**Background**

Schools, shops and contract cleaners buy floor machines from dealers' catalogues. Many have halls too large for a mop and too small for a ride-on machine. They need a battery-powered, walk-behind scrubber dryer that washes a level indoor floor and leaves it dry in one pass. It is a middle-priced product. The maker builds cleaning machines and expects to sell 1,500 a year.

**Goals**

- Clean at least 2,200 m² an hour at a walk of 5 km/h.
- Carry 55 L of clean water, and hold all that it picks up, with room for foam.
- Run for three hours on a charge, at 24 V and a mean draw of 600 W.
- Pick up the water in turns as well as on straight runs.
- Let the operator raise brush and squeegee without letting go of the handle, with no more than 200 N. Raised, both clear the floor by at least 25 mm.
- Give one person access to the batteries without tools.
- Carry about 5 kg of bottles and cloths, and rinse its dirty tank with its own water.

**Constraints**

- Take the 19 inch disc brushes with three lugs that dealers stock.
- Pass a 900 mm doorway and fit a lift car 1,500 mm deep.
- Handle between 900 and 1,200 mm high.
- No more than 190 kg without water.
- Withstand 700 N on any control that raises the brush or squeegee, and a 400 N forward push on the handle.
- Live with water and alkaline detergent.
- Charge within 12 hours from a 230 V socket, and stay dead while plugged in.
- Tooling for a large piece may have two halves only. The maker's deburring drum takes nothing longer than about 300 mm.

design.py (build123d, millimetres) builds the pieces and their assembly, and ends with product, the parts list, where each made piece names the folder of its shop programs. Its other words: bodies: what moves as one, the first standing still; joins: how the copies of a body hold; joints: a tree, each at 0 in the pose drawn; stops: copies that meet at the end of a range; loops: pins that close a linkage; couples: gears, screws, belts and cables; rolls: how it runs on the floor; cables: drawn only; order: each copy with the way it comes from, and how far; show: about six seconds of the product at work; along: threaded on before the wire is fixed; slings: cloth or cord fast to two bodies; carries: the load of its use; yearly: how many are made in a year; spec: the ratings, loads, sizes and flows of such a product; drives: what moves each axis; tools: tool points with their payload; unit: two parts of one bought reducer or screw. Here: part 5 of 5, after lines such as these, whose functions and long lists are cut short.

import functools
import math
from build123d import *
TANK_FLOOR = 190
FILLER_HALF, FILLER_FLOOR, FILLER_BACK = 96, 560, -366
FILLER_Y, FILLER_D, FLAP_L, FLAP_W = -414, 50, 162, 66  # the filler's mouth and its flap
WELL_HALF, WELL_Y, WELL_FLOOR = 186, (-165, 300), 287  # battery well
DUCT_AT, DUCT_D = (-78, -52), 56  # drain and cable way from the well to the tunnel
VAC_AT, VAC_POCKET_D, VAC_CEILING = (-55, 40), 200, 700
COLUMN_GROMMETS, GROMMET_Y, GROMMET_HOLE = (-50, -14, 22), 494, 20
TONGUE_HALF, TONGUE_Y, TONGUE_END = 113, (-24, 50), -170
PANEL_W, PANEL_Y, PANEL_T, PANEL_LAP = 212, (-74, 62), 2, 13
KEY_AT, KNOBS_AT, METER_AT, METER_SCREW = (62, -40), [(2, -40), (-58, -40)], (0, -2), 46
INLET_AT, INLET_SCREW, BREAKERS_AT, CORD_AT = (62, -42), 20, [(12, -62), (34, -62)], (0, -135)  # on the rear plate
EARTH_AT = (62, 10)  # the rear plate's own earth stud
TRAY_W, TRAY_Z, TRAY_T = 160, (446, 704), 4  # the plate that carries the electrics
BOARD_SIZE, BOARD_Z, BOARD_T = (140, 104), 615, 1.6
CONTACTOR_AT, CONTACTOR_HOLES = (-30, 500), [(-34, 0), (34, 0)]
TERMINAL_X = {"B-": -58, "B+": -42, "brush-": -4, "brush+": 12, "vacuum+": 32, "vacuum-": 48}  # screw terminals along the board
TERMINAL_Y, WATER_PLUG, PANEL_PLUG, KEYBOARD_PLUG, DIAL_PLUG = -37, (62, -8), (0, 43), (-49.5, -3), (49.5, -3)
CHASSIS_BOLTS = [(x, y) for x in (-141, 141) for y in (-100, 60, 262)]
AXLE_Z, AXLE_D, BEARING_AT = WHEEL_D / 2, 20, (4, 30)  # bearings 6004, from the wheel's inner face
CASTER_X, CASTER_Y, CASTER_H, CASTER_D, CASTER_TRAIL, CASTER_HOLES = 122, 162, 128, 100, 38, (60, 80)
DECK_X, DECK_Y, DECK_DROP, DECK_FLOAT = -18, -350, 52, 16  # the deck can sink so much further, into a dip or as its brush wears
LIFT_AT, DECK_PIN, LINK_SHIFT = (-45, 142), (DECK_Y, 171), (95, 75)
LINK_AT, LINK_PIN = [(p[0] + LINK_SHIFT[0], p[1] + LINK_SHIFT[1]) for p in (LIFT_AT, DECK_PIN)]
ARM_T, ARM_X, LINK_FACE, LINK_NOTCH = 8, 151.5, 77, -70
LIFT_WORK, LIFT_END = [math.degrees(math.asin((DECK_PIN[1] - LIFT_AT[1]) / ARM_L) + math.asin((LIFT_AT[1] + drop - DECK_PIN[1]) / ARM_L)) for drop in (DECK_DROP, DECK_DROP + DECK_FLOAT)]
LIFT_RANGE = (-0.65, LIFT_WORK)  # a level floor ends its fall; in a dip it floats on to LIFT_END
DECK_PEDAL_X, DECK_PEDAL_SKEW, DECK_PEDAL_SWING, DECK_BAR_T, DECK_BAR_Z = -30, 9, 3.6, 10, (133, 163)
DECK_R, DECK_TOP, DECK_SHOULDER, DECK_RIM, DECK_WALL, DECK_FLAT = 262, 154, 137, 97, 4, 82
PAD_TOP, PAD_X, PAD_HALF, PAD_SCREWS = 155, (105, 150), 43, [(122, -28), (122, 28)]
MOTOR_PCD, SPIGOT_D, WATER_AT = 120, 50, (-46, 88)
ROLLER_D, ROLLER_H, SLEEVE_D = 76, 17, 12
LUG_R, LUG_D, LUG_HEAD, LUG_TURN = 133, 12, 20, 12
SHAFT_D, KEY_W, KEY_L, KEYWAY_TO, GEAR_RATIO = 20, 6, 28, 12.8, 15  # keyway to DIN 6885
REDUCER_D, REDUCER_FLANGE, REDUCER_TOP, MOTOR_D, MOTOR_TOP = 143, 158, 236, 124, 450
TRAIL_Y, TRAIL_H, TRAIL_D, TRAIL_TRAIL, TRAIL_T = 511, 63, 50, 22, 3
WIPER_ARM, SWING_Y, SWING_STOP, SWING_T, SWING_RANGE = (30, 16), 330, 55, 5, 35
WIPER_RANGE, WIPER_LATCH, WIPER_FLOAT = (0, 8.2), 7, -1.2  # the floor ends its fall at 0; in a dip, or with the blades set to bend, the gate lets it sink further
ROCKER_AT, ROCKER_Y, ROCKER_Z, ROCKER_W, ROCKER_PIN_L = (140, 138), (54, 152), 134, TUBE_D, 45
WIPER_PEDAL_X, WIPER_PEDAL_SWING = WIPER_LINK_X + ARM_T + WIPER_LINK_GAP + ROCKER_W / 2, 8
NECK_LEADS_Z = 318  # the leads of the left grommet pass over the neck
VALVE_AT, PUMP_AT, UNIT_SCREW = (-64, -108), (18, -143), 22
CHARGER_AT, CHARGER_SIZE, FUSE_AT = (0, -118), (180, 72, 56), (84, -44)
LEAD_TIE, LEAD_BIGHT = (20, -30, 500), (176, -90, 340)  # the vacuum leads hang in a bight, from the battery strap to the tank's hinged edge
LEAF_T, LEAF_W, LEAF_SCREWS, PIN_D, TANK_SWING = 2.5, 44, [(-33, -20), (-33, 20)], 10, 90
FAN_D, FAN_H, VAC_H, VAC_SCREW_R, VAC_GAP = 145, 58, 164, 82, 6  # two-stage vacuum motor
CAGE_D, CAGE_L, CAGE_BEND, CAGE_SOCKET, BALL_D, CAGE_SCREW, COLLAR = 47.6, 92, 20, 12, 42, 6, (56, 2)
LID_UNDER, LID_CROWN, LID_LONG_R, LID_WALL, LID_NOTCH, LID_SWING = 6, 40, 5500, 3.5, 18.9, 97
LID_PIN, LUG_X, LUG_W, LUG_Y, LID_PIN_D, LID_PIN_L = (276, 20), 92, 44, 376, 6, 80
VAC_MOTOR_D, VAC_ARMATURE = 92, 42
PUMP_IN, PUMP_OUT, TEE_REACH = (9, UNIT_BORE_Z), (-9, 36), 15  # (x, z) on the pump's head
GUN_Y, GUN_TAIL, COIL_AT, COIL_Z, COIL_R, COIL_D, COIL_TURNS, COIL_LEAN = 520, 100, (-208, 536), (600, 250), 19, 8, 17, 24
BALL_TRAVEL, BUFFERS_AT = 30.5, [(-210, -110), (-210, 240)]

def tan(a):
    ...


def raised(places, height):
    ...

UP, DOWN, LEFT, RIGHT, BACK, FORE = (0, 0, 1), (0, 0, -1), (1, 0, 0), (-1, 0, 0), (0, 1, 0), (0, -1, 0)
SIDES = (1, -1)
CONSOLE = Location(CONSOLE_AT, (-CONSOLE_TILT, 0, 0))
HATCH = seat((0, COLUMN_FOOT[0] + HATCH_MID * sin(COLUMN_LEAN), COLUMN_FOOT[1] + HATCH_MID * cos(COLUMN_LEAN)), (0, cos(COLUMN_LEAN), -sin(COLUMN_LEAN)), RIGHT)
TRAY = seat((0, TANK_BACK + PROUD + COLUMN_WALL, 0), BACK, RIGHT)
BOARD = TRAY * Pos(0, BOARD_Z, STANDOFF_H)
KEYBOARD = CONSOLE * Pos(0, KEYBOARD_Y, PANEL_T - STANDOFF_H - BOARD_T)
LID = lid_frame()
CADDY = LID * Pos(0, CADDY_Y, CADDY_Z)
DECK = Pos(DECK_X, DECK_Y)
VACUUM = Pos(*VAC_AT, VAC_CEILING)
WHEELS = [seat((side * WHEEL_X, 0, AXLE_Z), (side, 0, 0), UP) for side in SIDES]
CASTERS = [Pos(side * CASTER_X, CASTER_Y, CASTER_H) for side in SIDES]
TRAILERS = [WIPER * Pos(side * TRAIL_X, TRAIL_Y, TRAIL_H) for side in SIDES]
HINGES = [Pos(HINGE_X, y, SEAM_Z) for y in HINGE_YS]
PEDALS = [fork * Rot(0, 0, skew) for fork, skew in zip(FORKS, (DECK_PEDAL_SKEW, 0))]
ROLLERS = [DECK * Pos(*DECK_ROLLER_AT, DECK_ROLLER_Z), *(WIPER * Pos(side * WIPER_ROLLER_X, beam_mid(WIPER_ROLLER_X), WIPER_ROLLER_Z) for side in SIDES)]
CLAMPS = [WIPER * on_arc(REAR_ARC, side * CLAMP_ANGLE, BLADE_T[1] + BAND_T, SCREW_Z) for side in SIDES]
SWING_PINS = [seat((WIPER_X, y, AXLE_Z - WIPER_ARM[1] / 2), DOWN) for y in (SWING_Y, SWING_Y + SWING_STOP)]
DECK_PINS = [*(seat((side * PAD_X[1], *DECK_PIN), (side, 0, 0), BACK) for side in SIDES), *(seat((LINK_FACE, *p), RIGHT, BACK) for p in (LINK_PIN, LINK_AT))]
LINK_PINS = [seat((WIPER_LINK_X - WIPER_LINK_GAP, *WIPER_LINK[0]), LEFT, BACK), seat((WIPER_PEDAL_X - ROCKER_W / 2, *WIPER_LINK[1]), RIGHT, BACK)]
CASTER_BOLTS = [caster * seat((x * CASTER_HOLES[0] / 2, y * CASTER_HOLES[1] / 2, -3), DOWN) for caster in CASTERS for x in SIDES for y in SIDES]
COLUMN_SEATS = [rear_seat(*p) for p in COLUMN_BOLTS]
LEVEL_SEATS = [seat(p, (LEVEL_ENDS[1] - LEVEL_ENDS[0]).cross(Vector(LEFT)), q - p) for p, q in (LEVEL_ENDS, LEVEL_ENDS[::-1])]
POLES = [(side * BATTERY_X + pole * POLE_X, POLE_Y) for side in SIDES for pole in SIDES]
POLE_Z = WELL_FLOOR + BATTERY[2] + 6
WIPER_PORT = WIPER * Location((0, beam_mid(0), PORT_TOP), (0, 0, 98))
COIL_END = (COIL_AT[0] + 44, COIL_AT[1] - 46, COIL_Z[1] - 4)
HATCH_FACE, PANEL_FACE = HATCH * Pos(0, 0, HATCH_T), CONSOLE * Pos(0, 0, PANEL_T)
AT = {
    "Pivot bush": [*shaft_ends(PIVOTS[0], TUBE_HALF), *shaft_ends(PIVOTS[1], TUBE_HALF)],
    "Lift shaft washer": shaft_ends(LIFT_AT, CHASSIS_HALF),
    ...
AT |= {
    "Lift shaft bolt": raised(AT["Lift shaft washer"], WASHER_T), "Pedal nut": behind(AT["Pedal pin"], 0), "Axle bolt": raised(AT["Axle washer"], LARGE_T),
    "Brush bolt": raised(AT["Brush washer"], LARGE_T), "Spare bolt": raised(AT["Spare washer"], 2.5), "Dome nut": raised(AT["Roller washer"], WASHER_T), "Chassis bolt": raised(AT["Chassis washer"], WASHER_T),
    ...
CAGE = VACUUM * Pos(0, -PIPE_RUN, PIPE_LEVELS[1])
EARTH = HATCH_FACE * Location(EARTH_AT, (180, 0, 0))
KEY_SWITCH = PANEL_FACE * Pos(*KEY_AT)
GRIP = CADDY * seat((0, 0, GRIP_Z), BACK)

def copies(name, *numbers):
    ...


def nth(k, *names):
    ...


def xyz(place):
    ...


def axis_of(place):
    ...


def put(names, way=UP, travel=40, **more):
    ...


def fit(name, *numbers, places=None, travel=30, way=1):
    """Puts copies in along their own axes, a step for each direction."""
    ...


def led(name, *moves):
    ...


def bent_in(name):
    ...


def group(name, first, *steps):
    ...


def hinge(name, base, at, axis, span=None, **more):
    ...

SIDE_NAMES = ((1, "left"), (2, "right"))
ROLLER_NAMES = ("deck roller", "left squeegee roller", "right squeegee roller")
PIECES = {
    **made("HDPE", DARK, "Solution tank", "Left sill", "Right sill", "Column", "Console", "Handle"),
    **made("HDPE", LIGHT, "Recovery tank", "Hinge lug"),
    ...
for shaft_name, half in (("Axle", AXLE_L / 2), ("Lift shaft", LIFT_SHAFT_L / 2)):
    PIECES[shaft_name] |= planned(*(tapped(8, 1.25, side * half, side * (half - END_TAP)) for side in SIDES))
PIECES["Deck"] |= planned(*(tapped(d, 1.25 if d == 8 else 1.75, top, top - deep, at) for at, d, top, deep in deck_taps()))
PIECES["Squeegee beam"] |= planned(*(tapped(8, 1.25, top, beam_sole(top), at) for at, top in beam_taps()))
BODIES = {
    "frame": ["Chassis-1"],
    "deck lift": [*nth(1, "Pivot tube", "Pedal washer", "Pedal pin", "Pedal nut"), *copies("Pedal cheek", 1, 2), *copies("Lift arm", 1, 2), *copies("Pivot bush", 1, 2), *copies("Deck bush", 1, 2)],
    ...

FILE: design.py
# Brass inserts are pressed in hot, so that the melt closes round their knurl and seals the wall; tyres, the lid's gasket and the squeegee's elbow are stretched on
# Studs, shoulder screws and the bolts of brush, motor, axle and lift shaft go in with thread locker, which is no join of its own here
# The deck pedal is welded through at its boss; the bevels that the weld fills aren't drawn
JOINS = [
    *([c, "Chassis-1", "weld"] for c in ("Caster seat-1", "Caster seat-2", "Gate plate-1", "Link lug-1")),
    *([c, plate, "weld"] for c in copies("Rocker bearer", 1, 2) for plate in ("Chassis-1", "Gate plate-1")),
    *([c, "Pivot tube-1", "weld"] for c in ("Lift arm-1", "Lift arm-2", "Pedal cheek-1", "Pedal cheek-2")),
    ["Squeegee arm-1", "Pivot tube-2", "weld"], *([c, "Pedal rocker-1", "weld"] for c in copies("Pedal cheek", 3, 4)),  # the cheeks' fillets run across the rocker, whose sides stay flush
    *([c, f"{bar}-1", "weld"] for k, bar in enumerate(("Deck pedal", "Squeegee pedal"), 1) for c in (f"Pedal boss-{k}", f"{bar} pad-1")),  # the squeegee pad's fillet runs on round the bar's leg
    *([f"Pivot bush-{k}", f"Pivot tube-{(k + 1) // 2}", "press"] for k in range(1, 5)),
    *([f"Deck bush-{k}", eye, "press"] for k, eye in enumerate(("Lift arm-1", "Lift arm-2", "Deck link-1", "Deck link-1"), 1)),
    *([c, eye, "press"] for name, eye in (("Rocker bush", "Pedal rocker-1"), ("Link bush", "Squeegee link-1")) for c in copies(name)),
    *([f"Bearing outer ring-{k}", f"Wheel hub-{(k + 1) // 2}", "press"] for k in range(1, 5)),
    *([f"{name}-{k}", f"Wheel hub-{k}", "press"] for k in (1, 2) for name in ("Tyre", "Wheel cap")),
    ["Splash ring-1", "Deck-1", "rests"], ["Squeegee elbow-1", "Squeegee beam-1", "press"],
    ["Bristle skirt-1", "Splash ring-1", "weld"],
    *([c, "Solution tank-1", "weld"] for c in ("Left sill-1", "Right sill-1", "Strainer body-1")),
    *([c, "Solution tank-1", "press"] for c in (*copies("Tank insert M8"), *copies("Tank insert M6"), "Filler cap-1")),
    *(join for k in (1, 2) for join in ([f"Level grommet-{k}", "Solution tank-1", "snap"], [f"Level elbow-{k}", f"Level grommet-{k}", "press"], ["Level tube-1", f"Level elbow-{k}", "press"])),
    *([c, "Column-1", "snap"] for c in copies("Column grommet")),
    *([c, "Electrics plate-1", "press"] for c in (*copies("Board standoff"), *copies("Contactor stud"))),
    *([c, "Panel-1", "press"] for c in copies("Panel standoff")),
    *([c, "Console-1", "press"] for c in (*copies("Console insert", 1, 2, 3, 4), *copies("Panel insert"))),
    *([c, "Column-1", "press"] for c in (*copies("Column sleeve", 1, 2, 3, 4), *copies("Plate insert"))),
    *([f"Cup sleeve-{k}", f"Screw cup-{k}", "press"] for k in range(1, 5)),
    ["Handle-1", "Console-1", "weld"], ["Earth stud-1", "Rear plate-1", "press"],
    *([f"Control knob-{k}", f"Potentiometer shaft-{k}", "press"] for k in (1, 2)),
    *([c, "Recovery tank-1", "press"] for c in copies("Recovery insert")),
    *([c, "Solution tank-1", "rests"] for c in copies("Battery")), ["Vacuum gasket-1", "Vacuum motor housing-1", "glue"], ["Stay cord-1", "Stay eye-1", "tie"],
    *([c, "Recovery tank-1", "weld"] for c in copies("Hinge lug")),
    *([f"Lid pin-{k}", f"Hinge lug-{k}", "press"] for k in (1, 2)),
    *([c, "Squeegee beam-1", "press"] for c in copies("Blade pin")),
    ["Standpipe grommet-1", "Recovery tank-1", "snap"], ["Standpipe-1", "Standpipe grommet-1", "press"], ["Standpipe collar-1", "Standpipe-1", "weld"],
    ["Debris tray-1", "Recovery tank-1", "rests"], ["Lid gasket-1", "Lid-1", "press"], ["Grip pin-1", "Caddy-1", "press"],
    *([f"{hose}-1", f"{tail}-1", "press"] for hose, tail in (("Feed hose", "Strainer body"), ("Feed hose", "Water tee"), ("Valve hose", "Water tee"), ("Valve hose", "Water valve"), ("Inlet hose", "Suction elbow"))),
    ["Drain cap-1", "Drain hose-1", "press"], ["Drain hose-1", "Hose clip-1", "clamp"], ["Rinse gun-1", "Gun hook-1", "rests"], ["Coiled hose-1", "Rinse gun-1", "crimp"],
]

JOINTS = [
    *(hinge(f"{side} wheel", "frame", WHEELS[k - 1], LEFT) for k, side in SIDE_NAMES),
    *(joint for k, side in SIDE_NAMES for joint in (hinge(f"{side} caster", "frame", CASTERS[k - 1], UP), hinge(f"{side} caster wheel", f"{side} caster", CASTERS[k - 1] * Pos(0, CASTER_TRAIL, CASTER_D / 2 - CASTER_H), LEFT))),
    hinge("deck lift", "frame", (0, *LIFT_AT), LEFT, LIFT_RANGE, after={"deck pedal": -DECK_PEDAL_SWING}, holds_by=["Deck pedal-1", "Gate plate-1"]),
    hinge("deck pedal", "deck lift", PEDALS[0], UP, (-DECK_PEDAL_SWING, 0), after={"deck lift": LIFT_RANGE[0]}, holds_by="hand"),
    hinge("deck", "deck lift", (0, *DECK_PIN), LEFT),
    hinge("deck link", "frame", (LINK_FACE - ARM_T, *LINK_AT), LEFT),
    hinge("brush", "deck", DECK * Pos(0, 0, DECK_TOP), UP),
    hinge("brush rotor", "deck", DECK * Pos(0, 0, REDUCER_TOP), UP),
    hinge("squeegee lift", "frame", (0, 0, AXLE_Z), LEFT, WIPER_RANGE, holds_by=["Squeegee pedal-1", "Gate plate-1"]),
    hinge("squeegee link", "squeegee lift", LINK_PINS[0], LEFT),
    hinge("pedal rocker", "frame", (WIPER_PEDAL_X, *ROCKER_AT), LEFT),
    hinge("squeegee pedal", "pedal rocker", PEDALS[1], UP, (-WIPER_PEDAL_SWING, 0), after={"squeegee lift": WIPER_RANGE[1]}, holds_by="hand"),
    hinge("squeegee swing", "squeegee lift", SWING_PINS[0], UP, (-SWING_RANGE, SWING_RANGE), holds_by="load"),
    *(hinge(name, base, place, UP) for name, base, place in zip(ROLLER_NAMES, ("deck", "squeegee swing", "squeegee swing"), raised(ROLLERS, ROLLER_H / 2))),
    *(joint for k, side in SIDE_NAMES for joint in (hinge(f"{side} trail caster", "squeegee swing", TRAILERS[k - 1], UP), hinge(f"{side} trail wheel", f"{side} trail caster", TRAILERS[k - 1] * Pos(0, TRAIL_TRAIL, TRAIL_D / 2 - TRAIL_H), LEFT))),
    hinge("recovery tank", "frame", HINGES[0], BACK, (0, TANK_SWING), holds_by="hand"),
    hinge("vacuum fan", "recovery tank", VACUUM * Pos(0, 0, -FAN_H), UP),
    {"name": "float", "type": "slide", "on": "recovery tank", "moves": "float", "at": xyz(CAGE * Pos(0, 0, 2 - CAGE_L + BALL_D / 2)), "axis": list(UP), "range": [0, BALL_TRAVEL], "holds_by": "load"},
    hinge("lid", "recovery tank", LID * Pos(0, *LID_PIN), RIGHT, (0, LID_SWING), holds_by="hand"),
    {"name": "caddy", "type": "slide", "on": "lid", "moves": "caddy", "at": xyz(CADDY), "axis": axis_of(CADDY), "range": [0, 60], "loose": True},
    hinge("key", "frame", KEY_SWITCH, axis_of(CONSOLE), (-90, 0)),
    *(hinge(name, "frame", place, axis_of(CONSOLE), (-150, 150)) for name, place in zip(("water knob", "speed knob"), AT["Potentiometer"])),
]
STOPS = [{"joint": joint, "at": at, "between": [a, b]} for joint, at, a, b in (
    ("deck lift", LIFT_RANGE[0], "Deck pedal-1", "Gate plate-1"),
    ("deck pedal", -DECK_PEDAL_SWING, "Deck pedal-1", "Gate plate-1"), ("deck pedal", 0, "Deck pedal-1", "Gate plate-1"),
    ("squeegee lift", WIPER_RANGE[1], "Squeegee pedal-1", "Gate plate-1"),
    *(("squeegee pedal", at, "Squeegee pedal-1", "Gate plate-1") for at in (-WIPER_PEDAL_SWING, 0)),
    *(("squeegee swing", side * SWING_RANGE, "Swing plate-1", "Swing pin-2") for side in SIDES),
    ("recovery tank", 0, "Buffer-1", "Solution tank-1"), ("lid", 0, "Lid gasket-1", "Recovery tank-1"), ("lid", LID_SWING, "Lid-1", "Hinge lug-1"),
    *(("float", at, "Float ball-1", "Float cage-1") for at in (0, BALL_TRAVEL)))]


def pedal_way(k, *past):
    """A pedal drops into its slot of the gate, passes the lip and slides forward between its cheeks."""
    return [xyz(move) for move in (PEDALS[k].y_axis.direction * 28, *past, (0, 0, 200))]


def roller_steps(k):
    return [put(f"{name}-{k}") for name in ("Roller stud", "Roller sleeve", "Wall roller", "Roller washer", "Dome nut")]


def wheel_steps(k):
    out, inner, outer = WHEELS[k - 1], nth(2 * k - 1, "Bearing inner ring", "Bearing outer ring"), nth(2 * k, "Bearing inner ring", "Bearing outer ring")
    back = [-v for v in axis_of(out)]
    return [put(f"Axle spacer-{k}", out, 90), group(f"wheel {k}", f"Wheel hub-{k}", put(f"Tyre-{k}", back, 60), put(inner, back), put(f"Bearing spacer-{k}", out), put(outer, out)), put(f"@wheel {k}", out, 70),
            *(put(f"{name}-{k}", out) for name in ("Axle washer", "Axle bolt", "Wheel cap"))]


ORDER = [
    {"put": ["Chassis-1"]}, put(copies("Caster seat", 1, 2), DOWN, 140), put("Gate plate-1", BACK), put("Link lug-1"), *(put(c, DOWN, 140) for c in copies("Rocker bearer", 1, 2)),
    group("rocker", "Pedal rocker-1", put("Pedal cheek-3"), put("Pedal cheek-4", DOWN), *fit("Rocker bush"),
          group("squeegee link", "Squeegee link-1", *fit("Link bush")), put("@squeegee link", RIGHT), *fit("Link pin", 2, places=LINK_PINS)),
    put("@rocker", DOWN, 140), *fit("Rocker washer", 2), *fit("Rocker pin", travel=60), *fit("Rocker washer", 1, travel=18), *fit("Rocker nut", travel=14),
    *(put(nth(k, "Caster plate", "Caster fork", "Caster wheel"), DOWN) for k in (1, 2)),
    *(led(f"Caster bolt-{k}", (0, 0, -23), (20 if (k - 1) % 4 < 2 else -20, 0, 0), (0, 0, -130)) for k in range(1, 9)),
    *(led(f"Caster nut-{k}", (0, 0, 16), ((55 if k <= 4 else -20) - place.position.X, 0, 0), (0, 0, 120)) for k, place in enumerate(CASTER_BOLTS, 1)),
    group("lift frame", "Pivot tube-1", put("Lift arm-1", LEFT), put("Lift arm-2", RIGHT), put("Pedal cheek-1"), put("Pedal cheek-2", DOWN), *fit("Pivot bush", 1, 2), *fit("Deck bush", 1, 2), put("Lift shaft-1", LEFT, 340)),
    {"put": ["@lift frame"], "path": [[0, -20, -8], [0, -220, 0]]}, *fit("Lift shaft washer"), *fit("Lift shaft bolt"),
    group("deck pedal", "Deck pedal-1", put("Pedal boss-1", FORE), put("Deck pedal pad-1")), {"put": ["@deck pedal"], "path": pedal_way(0, (0, 0, -3), (18, 0, 0))}, *fit("Pedal washer", 1), *fit("Pedal pin", 1, travel=60), *fit("Pedal nut", 1, travel=14),
    group("squeegee arm", "Pivot tube-2", put("Squeegee arm-1", BACK), *fit("Pivot bush", 3, 4)),
    {"put": ["@squeegee arm"], "path": [[0, -115, 0], [0, 0, -120]]}, put("Axle-1", LEFT, 450), *fit("Link pin", 1, places=LINK_PINS),
    group("squeegee pedal", "Squeegee pedal-1", put("Pedal boss-2", FORE), put("Squeegee pedal pad-1")), {"put": ["@squeegee pedal"], "path": pedal_way(1, (0.5, 0, 0))}, *fit("Pedal washer", 2), *fit("Pedal pin", 2, travel=60), *fit("Pedal nut", 2, travel=14),
    *wheel_steps(1), *wheel_steps(2),
    group("pump", "Rinse pump-1", put("Water tee-1", BACK), put("Valve hose-1", RIGHT)), put("@pump"), put("Water valve-1", RIGHT, 24), *fit("Unit screw", travel=14),
    group("scrub deck", "Deck-1",
          put([*nth(1, "Reducer housing", "Reducer output", "Output seal", "Brush motor stator", "Brush motor rotor"), *copies("Output bearing", 1, 2), *copies("Rotor bearing", 1, 2)], UP, 70), *fit("Motor bolt"),
          put("Drive key-1", LEFT, 10), put("Drive plate-1", DOWN, 60), *fit("Brush washer"), *fit("Brush bolt"),
          {"put": nth(1, "Brush back", "Brush bristles"), "turn": {"at": xyz(DECK), "axis": list(UP), "angle": LUG_TURN}, "from": list(DOWN), "travel": 40},
          group("ring", "Splash ring-1", put("Bristle skirt-1", DOWN)), put("@ring", UP, 420),
          put("Deck water elbow-1"), put([*copies("Deck bracket"), "Link post-1"]), *fit("Bracket bolt"), *fit("Spare washer"), *fit("Spare bolt"), *roller_steps(1)),
    put("@scrub deck", DOWN, 320),
    group("link", "Deck link-1", *fit("Deck bush", 3, 4)), put("@link", RIGHT, 20), *fit("Deck pin", places=DECK_PINS, travel=26), *fit("Deck nut", travel=14), bent_in("Deck hose-1"),
    group("solution tank", "Solution tank-1", put("Left sill-1", LEFT, 60), put("Right sill-1", RIGHT, 60), *fit("Tank insert M8"), *fit("Tank insert M6"), put(["Strainer body-1", "Strainer cap-1"], DOWN, 90),
          *fit("Level grommet", places=LEVEL_SEATS), group("gauge", "Level tube-1", *(put(f"Level elbow-{k}", xyz(-LEVEL_SEATS[k - 1].x_axis.direction)) for k in (1, 2))), put("@gauge", LEVEL_SEATS[0]), put("Filler cap-1", UP, 20)),
    put("@solution tank", UP, 400), *(led(f"{name}-{k}", (0, 0, -22), (-math.copysign(12, x), 27 * (y < 0), 0), (0, 0, -170)) for name in ("Chassis washer", "Chassis bolt") for k, (x, y) in enumerate(CHASSIS_BOLTS, 1)),
    bent_in("Feed hose-1"), put(["Charger-1", "Main fuse-1"], UP, 400), *fit("Well screw"), *fit("Stay eye", 1), put(copies("Battery"), UP, 700), put("Battery strap-1", UP, 400), *fit("Strap bolt"),
    put(copies("Lower leaf", 1, 2)), *fit("Leaf screw", 1, 2, 3, 4),
    group("recovery tank", "Recovery tank-1", *fit("Recovery insert"), *fit("Buffer"), *fit("Stay eye", 2), put(copies("Upper leaf", 1, 2), DOWN), *fit("Leaf screw", 5, 6, 7, 8),
          put("Standpipe grommet-1"), group("standpipe", "Standpipe-1", put("Standpipe collar-1", DOWN), put(nth(1, "Float cage", "Float ball"), FORE), put("Cage screw-1", LEFT)), put("@standpipe", UP, 260),
          group("vacuum motor", nth(1, "Vacuum motor housing", "Vacuum motor rotor"), put("Vacuum gasket-1")), put("@vacuum motor", DOWN, 200), *fit("Vacuum screw"),
          *(step for k, name in enumerate(("Suction elbow", "Drain elbow"), 1) for step in (group(name.lower(), f"{name}-1", put(f"Elbow seal-{k}", FORE)), put(f"@{name.lower()}", BACK))),
          *(led(f"Elbow screw-{k}", (0, 20, 0), (-90 if k < 3 else 0, 0, 0 if k < 3 else 60), (0, 90, 0)) for k in range(1, 5)), put("Hose clip-2", BACK), *fit("Clip screw", 2), put("Debris tray-1", LID, 140), bent_in("Inlet hose-1"),
          group("lid", "Lid-1", put("Lid gasket-1", DOWN), put(copies("Hinge lug"), BACK, 60), *fit("Lid pin", travel=110)), put("@lid", LID, 60)),
    put("@recovery tank", UP, 420), *fit("Hinge pin", travel=85), put(copies("Hinge clip"), LEFT, 20),
    {"put": ["Stay cord-1"], "in_place": "tied"},
    group("column", "Column-1", *fit("Column grommet"), *fit("Column sleeve", places=COLUMN_SEATS, way=-1), *fit("Plate insert")), put("@column", BACK, 150),
    group("electrics", "Electrics plate-1", *fit("Board standoff", way=-1), *fit("Contactor stud", way=-1), put("Control board-1", BACK), *fit("Board screw"), put("Contactor-1", BACK), *fit("Contactor nut")), put("@electrics", BACK, 150), *fit("Column bolt"),
    group("rear plate", "Rear plate-1", put("Earth stud-1", HATCH), put("Earth washer-1", EARTH), put("Earth nut-1", EARTH),
          put(["Cord holder-1", "Mains inlet-1"], HATCH), *fit("Cord holder screw"), *fit("Inlet screw"), *fit("Inlet nut"), *fit("Breaker", way=-1), *fit("Breaker nut")), put("@rear plate", HATCH, 60), *fit("Plate screw"),
    group("console", "Console-1", put("Handle-1", CONSOLE, 120), *fit("Console insert", places=AT["Screw cup"]), *fit("Panel insert")),
    put("@console", CONSOLE, 120), *fit("Screw cup"), *fit("Cup sleeve", places=AT["Screw cup"]), *fit("Console screw"),

    group("panel", "Panel-1", *fit("Panel standoff", way=-1), put("Key mat-1", AT["Key board screw"][0]), put("Key board-1", AT["Key board screw"][0]), *fit("Key board screw"),
          put(nth(1, "Key switch head", "Key switch key"), CONSOLE), put("Key switch nut-1", AT["Key board screw"][0]),
          *(put(nth(k, "Potentiometer", "Potentiometer shaft"), AT["Key board screw"][0]) for k in (1, 2)), put(copies("Potentiometer nut", 1, 2), CONSOLE), put(copies("Control knob", 1, 2), CONSOLE),
          put("Battery meter-1", CONSOLE), *fit("Meter screw"), *fit("Meter nut")),
    put("@panel", CONSOLE, 60), *fit("Panel screw"),
    put(copies("Swing washer"), DOWN), put("Swing plate-1", DOWN), *fit("Swing plate washer"), *fit("Swing pin", places=SWING_PINS),
    group("squeegee", "Squeegee beam-1", put("Front blade-1", FORE), put("Rear blade-1", BACK), *fit("Blade pin"), put("Front band-1", FORE), *fit("Band screw"), put("Rear band-1", BACK),
          *fit("Band clamp", places=CLAMPS), *fit("Band knob"),
          *fit("Knob stud"), put(copies("Trail bracket", 1, 2)), *fit("Star knob", 3, 4),
          *(step for k in (1, 2) for step in (group(f"trailer {k}", nth(k, "Trail caster head", "Trail caster fork", "Trail caster wheel"), put(f"Trail nut-{k}")), put(f"@trailer {k}", DOWN))), *fit("Star knob", 5, 6),
          *roller_steps(2), *roller_steps(3), put("Squeegee elbow-1")),
    put("@squeegee", DOWN, 120), *fit("Star knob", 1, 2, travel=24),
    put(["Hose clip-1", "Gun hook-1"], BACK), *fit("Clip screw", 1), *fit("Hook screw"),
    bent_in("Suction hose-1"), bent_in("Drain hose-1"), put("Drain cap-1", UP, 25),
    group("gun", "Rinse gun-1", put("Coiled hose-1", DOWN)), {"put": ["@gun"], "path": [[0, 0, 20], [0, 90, 0]]},
    group("caddy", "Caddy-1", put("Caddy grip-1", CADDY), put("Grip pin-1", GRIP, 130)), put("@caddy", CADDY, 60),
]


def cable(d, finish, points, bodies=None, r=None):
    """Straight runs with round bends; bodies names the body that carries the run from a corner on."""
    corners, bodies, body = [Vector(*xyz(p)) for p in points], bodies or {}, "frame"
    body = bodies.get(0, body)
    through, last = [[body, xyz(corners[0]), xyz((corners[1] - corners[0]).normalized())]], corners[0]
    for k, (a, p, b) in enumerate(zip(corners, corners[1:], corners[2:]), 1):
        u, v = (p - a).normalized(), (b - p).normalized()
        reach = min((r or 4 * d) * tan(u.get_angle(v) / 2) + 3, (p - last).length - 1, (b - p).length * (0.9 if k == len(corners) - 2 else 0.5))
        body, last = bodies.get(k, body), p + v * reach
        through += [[body, xyz(p - u * reach), xyz(u)], [body, xyz(last), xyz(v)]]
    return {"d": d, "finish": finish, "through": [*through, [bodies.get(len(corners) - 1, body), xyz(corners[-1]), xyz((corners[-1] - corners[-2]).normalized())]]}


def down_column(grommet_no, dx, dy, x, z):
    """From the column's foot through a grommet, and forward along the tunnel in the lane (x, z)."""
    gx, gy = COLUMN_GROMMETS[grommet_no] + dx, GROMMET_Y + dy
    return [(gx, gy, 376), (gx, gy, NECK_LEADS_Z if gx > 0 else z + 46), (x, 360, z), (x, 130, z)]


def up_duct(dx, dy, z, top=335):
    x, y = DUCT_AT[0] + dx, DUCT_AT[1] + dy
    return [(x, y + 62, z), (x, y, z), (x, y, top)]


def terminal(name):
    """A lead leaves its screw terminal downward."""
    at = (BOARD * Pos(TERMINAL_X[name], TERMINAL_Y, BOARD_T + 6)).position
    return [at, at - (0, 0, 32)]


def breaker_tab(k, side):
    return (AT["Breaker"][k] * Pos(0, side * 9, -32)).position


def contactor_pin(x, y):
    return (TRAY * Pos(CONTACTOR_AT[0] + x, CONTACTOR_AT[1] + y, TRAY_T + 18)).position


def up_console(x):
    """From the column through the console's tongue."""
    return [(x, 512, 730), CONSOLE * Pos(x, sum(TONGUE_Y) / 2, TONGUE_END - 22), CONSOLE * Pos(x, sum(TONGUE_Y) / 2, -100)]


def to_brush(dy):
    x = DECK_X - MOTOR_D / 2 - 6
    return [(-44 + dy, -20, 226), (-104 + dy, -70, 226), (-104 + dy, -190, 226), (x + dy / 2, -290, 250 + dy), (x, DECK_Y + 44, REDUCER_TOP + 60 + dy), (x, DECK_Y + 16, REDUCER_TOP + 60 + dy)]


def to_vacuum(dy):
    x, y, z = VAC_AT[0] + VAC_MOTOR_D / 2 + 12, VAC_AT[1] + dy, VAC_CEILING - VAC_GAP - VAC_H + 29
    return [*(Vector(p) + (0, dy, 0) for p in (LEAD_TIE, LEAD_BIGHT)), (160, -40 + dy, 500), (60, -36 + dy, 514), (x + 26, y - 30, 514), (x + 26, y, z), (x, y, z)]


RED_WIRE, BLACK_WIRE, GREY_WIRE = "red rubber", "black rubber", "grey rubber"
POLE = [Vector(x, y, POLE_Z + 3) for x, y in sorted(POLES)]
STUD = [Vector(FUSE_AT[0] + side * 16, FUSE_AT[1], WELL_FLOOR + 34) for side in SIDES]
CHARGER_FACE = CHARGER_AT[1] + CHARGER_SIZE[1] / 2
DIAL_TABS = [*((METER_AT[0] + side * 20, METER_AT[1], PANEL_T - 22) for side in SIDES), *((x + dx, y + 15, -3.8) for x, y in KNOBS_AT for dx in (5, 0, -5))]
# 24 V, 63 A: two 12 V batteries in series, main fuse, contactor, control board (10 mm2).
# 24 V, 5 A: blade fuse, the charger's interlock contact, key switch, the contactor's coil. Key off, or mains plugged in, cuts every drive.
# Brush motor, 23 A at work, 29 A at rated torque, 55 A peak: MOSFET and shunt on the control board, 30 A breaker, 4 mm2 leads. Vacuum motor, 17 A: likewise, 2.5 mm2 leads that cross beside the hinges.
# Water valve, 0.3 A, and rinse pump, 1.3 A: small MOSFETs on the control board, a twin lead each. The machine has no brake and no encoder.
# 5 V, 0.1 A, from the board's regulator: controller and key board (buttons, lamps, knobs), by the panel cable, which also carries 24 V to the battery meter.
# 230 V, 2 A: mains inlet, three cores to the charger, whose 24 V, 12 A go to the main fuse and the minus pole. The rear plate has an earth wire and a stud of its own.
# Leads end in ring terminals or plugs, under boots on the poles and the inlet, and are tied along their way; none of these is drawn
CABLES = [
    cable(7, BLACK_WIRE, [POLE[1], POLE[2]]),
    cable(7, RED_WIRE, [POLE[3], POLE[3] + (0, -56, 0), (POLE[3].X, FUSE_AT[1], 430), STUD[0] + (0, 0, 50), STUD[0]]),
    cable(7, RED_WIRE, [contactor_pin(12, -30), contactor_pin(12, -70), *down_column(2, -3.7, 0, -6, 236), *up_duct(14, 0, 236, 372), STUD[1] + (0, 0, 51), STUD[1]]),
    cable(7, RED_WIRE, [contactor_pin(-12, 30), terminal("B+")[0]]),
    cable(7, BLACK_WIRE, [*terminal("B-"), (60, 510, 450), *down_column(2, 3.7, 0, 2, 226), *up_duct(-12, 10, 226, 390), (POLE[0].X, -42, 450), POLE[0] + (0, -54, 0), POLE[0]]),
    *(cable(d, RED_WIRE, [terminal(name)[0], breaker_tab(k, 1)]) for k, (name, d) in enumerate((("brush+", 5), ("vacuum+", 4)))),
    cable(5, RED_WIRE, [breaker_tab(0, -1), breaker_tab(0, -1) - (0, 0, 50), *down_column(1, 0, 3.5, -14, 220), *to_brush(4)], {9: "deck"}),
    cable(5, BLACK_WIRE, [*terminal("brush-"), (1.5, 508, 450), *down_column(1, 3.5, -2, -20, 220), *to_brush(-4)], {10: "deck"}),
    cable(4, RED_WIRE, [breaker_tab(1, -1), breaker_tab(1, -1) - (0, 0, 50), *down_column(1, -4, -2, -14, 242), *up_duct(0, -12, 242, LEAD_TIE[2]), *to_vacuum(5)], {10: "recovery tank"}),
    cable(4, BLACK_WIRE, [*terminal("vacuum-"), (-48, 506, 440), *down_column(0, 4.5, -2, -20, 242), *up_duct(0, -18, 242, LEAD_TIE[2]), *to_vacuum(-5)], {11: "recovery tank"}),
    cable(4, GREY_WIRE, [BOARD * Pos(*WATER_PLUG, 8), BOARD * Pos(*WATER_PLUG, 26), (-82, 527, 560), (-82, 508, 440), *down_column(0, -4.5, -2, -26, 236), (VALVE_AT[0] + 24, -30, 236), (VALVE_AT[0], VALVE_AT[1] + 48, 234), (VALVE_AT[0], VALVE_AT[1] + 18, 234)]),
    cable(4, GREY_WIRE, [BOARD * Pos(WATER_PLUG[0], WATER_PLUG[1] + 6, 8), BOARD * Pos(WATER_PLUG[0], WATER_PLUG[1] + 6, 28), (-88, 529, 560), (-88, 508, 440), *down_column(0, 0, -5, -32, 236), (PUMP_AT[0] + 10, -20, 230), (PUMP_AT[0] + 10, PUMP_AT[1] + 20, 230)]),
    cable(7, BLACK_WIRE, [HATCH_FACE * Pos(*INLET_AT, -22), (-INLET_AT[0], 512, 450), *down_column(0, 0, 3.5, -30, 226), *up_duct(-16, -6, 226, 400), (-134, -70, 400), (-134, -118, 360), (-134, -118, 316), (-CHARGER_SIZE[0] / 2, -118, 316)]),
    cable(4, RED_WIRE, [(44, CHARGER_FACE, 320), (44, CHARGER_FACE + 20, 320), (44, CHARGER_FACE + 22, 356), STUD[1] + (4, 0, 36), STUD[1] + (2, 0, 0)]),
    cable(4, BLACK_WIRE, [(-30, CHARGER_FACE, 320), (-30, CHARGER_FACE + 22, 320), (-30, CHARGER_FACE + 22, 440), (POLE[0].X + 10, -36, 470), POLE[0] + (10, -46, 0), POLE[0] + (4, 0, 0)]),
    cable(3, RED_WIRE, [(FUSE_AT[0], FUSE_AT[1] - 19, WELL_FLOOR + 18), (FUSE_AT[0], CHARGER_FACE, WELL_FLOOR + 18)]),
    cable(3, "#7ab82a rubber", [HATCH_FACE * Pos(INLET_AT[0] + 2, INLET_AT[1], -22), HATCH_FACE * Pos(INLET_AT[0] + 2, INLET_AT[1] + 8, -34), HATCH_FACE * Pos(EARTH_AT[0], EARTH_AT[1] - 8, -26), EARTH * Pos(0, 0, 9)]),
    cable(3, RED_WIRE, [(-60, CHARGER_FACE, 334), (-60, CHARGER_FACE + 22, 334), *up_duct(18, -8, 244, 320)[:0:-1], (-2, 0, 244), *down_column(2, 0, 6, 2, 244)[::-1], (84, 513, 440), (84, 513, 690), *up_console(10), KEY_SWITCH * Pos(5, 0, -66), KEY_SWITCH * Pos(5, 0, -40)]),
    cable(3, "blue rubber", [contactor_pin(12, 28), contactor_pin(12, 44), (78, 520, 556), (78, 520, 690), *up_console(6), KEY_SWITCH * Pos(-5, 0, -66), KEY_SWITCH * Pos(-5, 0, -40)]),
    cable(3, BLACK_WIRE, [contactor_pin(-12, -28), contactor_pin(-12, -44), (68, 513, 456), (68, 513, 540), terminal("B-")[0]]),
    cable(7, GREY_WIRE, [BOARD * Pos(*PANEL_PLUG, 8), BOARD * Pos(*PANEL_PLUG, 36), (-2, 538, 700), *up_console(-4)[1:], KEYBOARD * Pos(*KEYBOARD_PLUG, -44), KEYBOARD * Pos(*KEYBOARD_PLUG, -4)]),
    *(cable(1.5, GREY_WIRE, [KEYBOARD * Pos(DIAL_PLUG[0] + 7 - 2 * k, DIAL_PLUG[1], -4), KEYBOARD * Pos(DIAL_PLUG[0] + 7 - 2 * k, DIAL_PLUG[1], -28 - 2 * k), CONSOLE * Pos(x, y, -40 - 2 * k), CONSOLE * Pos(x, y, z)])
      for k, (x, y, z) in enumerate(DIAL_TABS)),
    # The rinse hose's straight run, from the pump to the coil; its bore, coupling and clamps aren't drawn
    cable(COIL_D, "#c8182a plastic", [(PUMP_AT[0] + PUMP_OUT[0], PUMP_AT[1] + 28, TANK_FLOOR + PUMP_OUT[1]), (PUMP_AT[0] + PUMP_OUT[0], 30, 212), (-114, 80, 212), (-114, 420, 236), (-114, COIL_END[1], COIL_END[2]), COIL_END]),
]

product = {
    "name": "Walk-behind scrubber dryer 530",
    "yearly": 1500,
    "pieces": PIECES,
    "bodies": BODIES,
    "joins": JOINS,
    "joints": JOINTS,
    "stops": STOPS,
    "loops": [{"between": ["deck link", "deck"], "at": [LINK_FACE - ARM_T, *LINK_PIN], "axis": list(LEFT)},
              {"between": ["pedal rocker", "squeegee link"], "at": xyz(LINK_PINS[1]), "axis": list(LEFT)}],
    "couples": [{"follows": "brush rotor", "drive": "brush", "ratio": GEAR_RATIO, "between": ["Brush motor rotor-1", "Reducer output-1"], "unit": True}],
    "rolls": {"along": list(FORE), "wheels": [[f"{side} {name}", f"{piece}-{k}"] for k, side in SIDE_NAMES for name, piece in (("wheel", "Tyre"), ("caster wheel", "Caster wheel"), ("trail wheel", "Trail caster wheel"))]},
    # Only the cord is a stay. The hoses bend between their bodies and limit nothing; the drain hose leaves its clip before the tank is swung
    "slings": [["Stay cord-1", "frame", "recovery tank"], ["Suction hose-1", "recovery tank", "squeegee swing"], ["Drain hose-1", "frame", "recovery tank"], ["Deck hose-1", "frame", "deck"]],
    "drives": [{"joint": "brush", "by": ["Brush motor stator-1", "Brush motor rotor-1"], "rated": 25, "peak": 60, "speed": 1080},
               {"joint": "vacuum fan", "by": ["Vacuum motor housing-1", "Vacuum motor rotor-1"], "rated": 0.18, "peak": 0.5, "speed": 96000}],
    "tools": [{"on": "Solution tank-1", "at": [0, -100, 400], "payload_kg": 55}],
    "carries": [{"on": ["Solution tank-1"], "newtons": 540}],
    "cables": CABLES,
    "order": ORDER,
    "show": [
        {"move": {"key": -90, "deck lift": LIFT_RANGE[0]}, "seconds": 0.3},
        {"move": {"deck pedal": -DECK_PEDAL_SWING}, "seconds": 0.2},
        {"move": {"deck lift": LIFT_WORK}, "seconds": 0.7},
        {"move": {"roll": 350, "brush": 1080, "vacuum fan": 3600, "squeegee swing": 18}, "seconds": 1.2, "steady": True},
        {"move": {"roll": 700, "brush": 2160, "vacuum fan": 7200, "squeegee swing": -18}, "seconds": 1.2, "steady": True},
        {"move": {"squeegee swing": 0, "deck lift": LIFT_RANGE[0]}, "seconds": 0.6},
        {"move": {"deck pedal": 0, "squeegee lift": WIPER_RANGE[1]}, "seconds": 0.6},
        {"move": {"squeegee pedal": -WIPER_PEDAL_SWING, "lid": 30}, "seconds": 0.6},
        {"move": {"squeegee lift": WIPER_LATCH, "lid": 0}, "seconds": 0.4},
        {"move": {"recovery tank": 55}, "seconds": 1},
    ],
    # The motors are rated 950 W together; "watts" is the mean of a three-hour run with brush and suction turned down
    "spec": {"grams": 170000, "size": [800, 1300, 1060], "volts": 24, "watts": 600, "run_hours": 3,
             "loads": [*({"on": pad, "newtons": 700, "way": list(DOWN)} for pad in ("Deck pedal pad-1", "Squeegee pedal pad-1")), {"on": "Handle-1", "newtons": 400, "way": list(FORE)}],
             "flows": [{"of": "water", "bar": 0.04, "in": [0, FILLER_Y, FILLER_FLOOR - 20], "out": xyz(DECK * Pos(*WATER_AT, PAD_TOP - 9)), "bore": 6},
                       {"of": "air", "bar": 0.12, "in": xyz(WIPER_PORT * Pos(0, 0, -20)), "out": xyz(VACUUM), "open": {"float": 0}, "shut": {"float": BALL_TRAVEL}, "bore": 24}]},
}
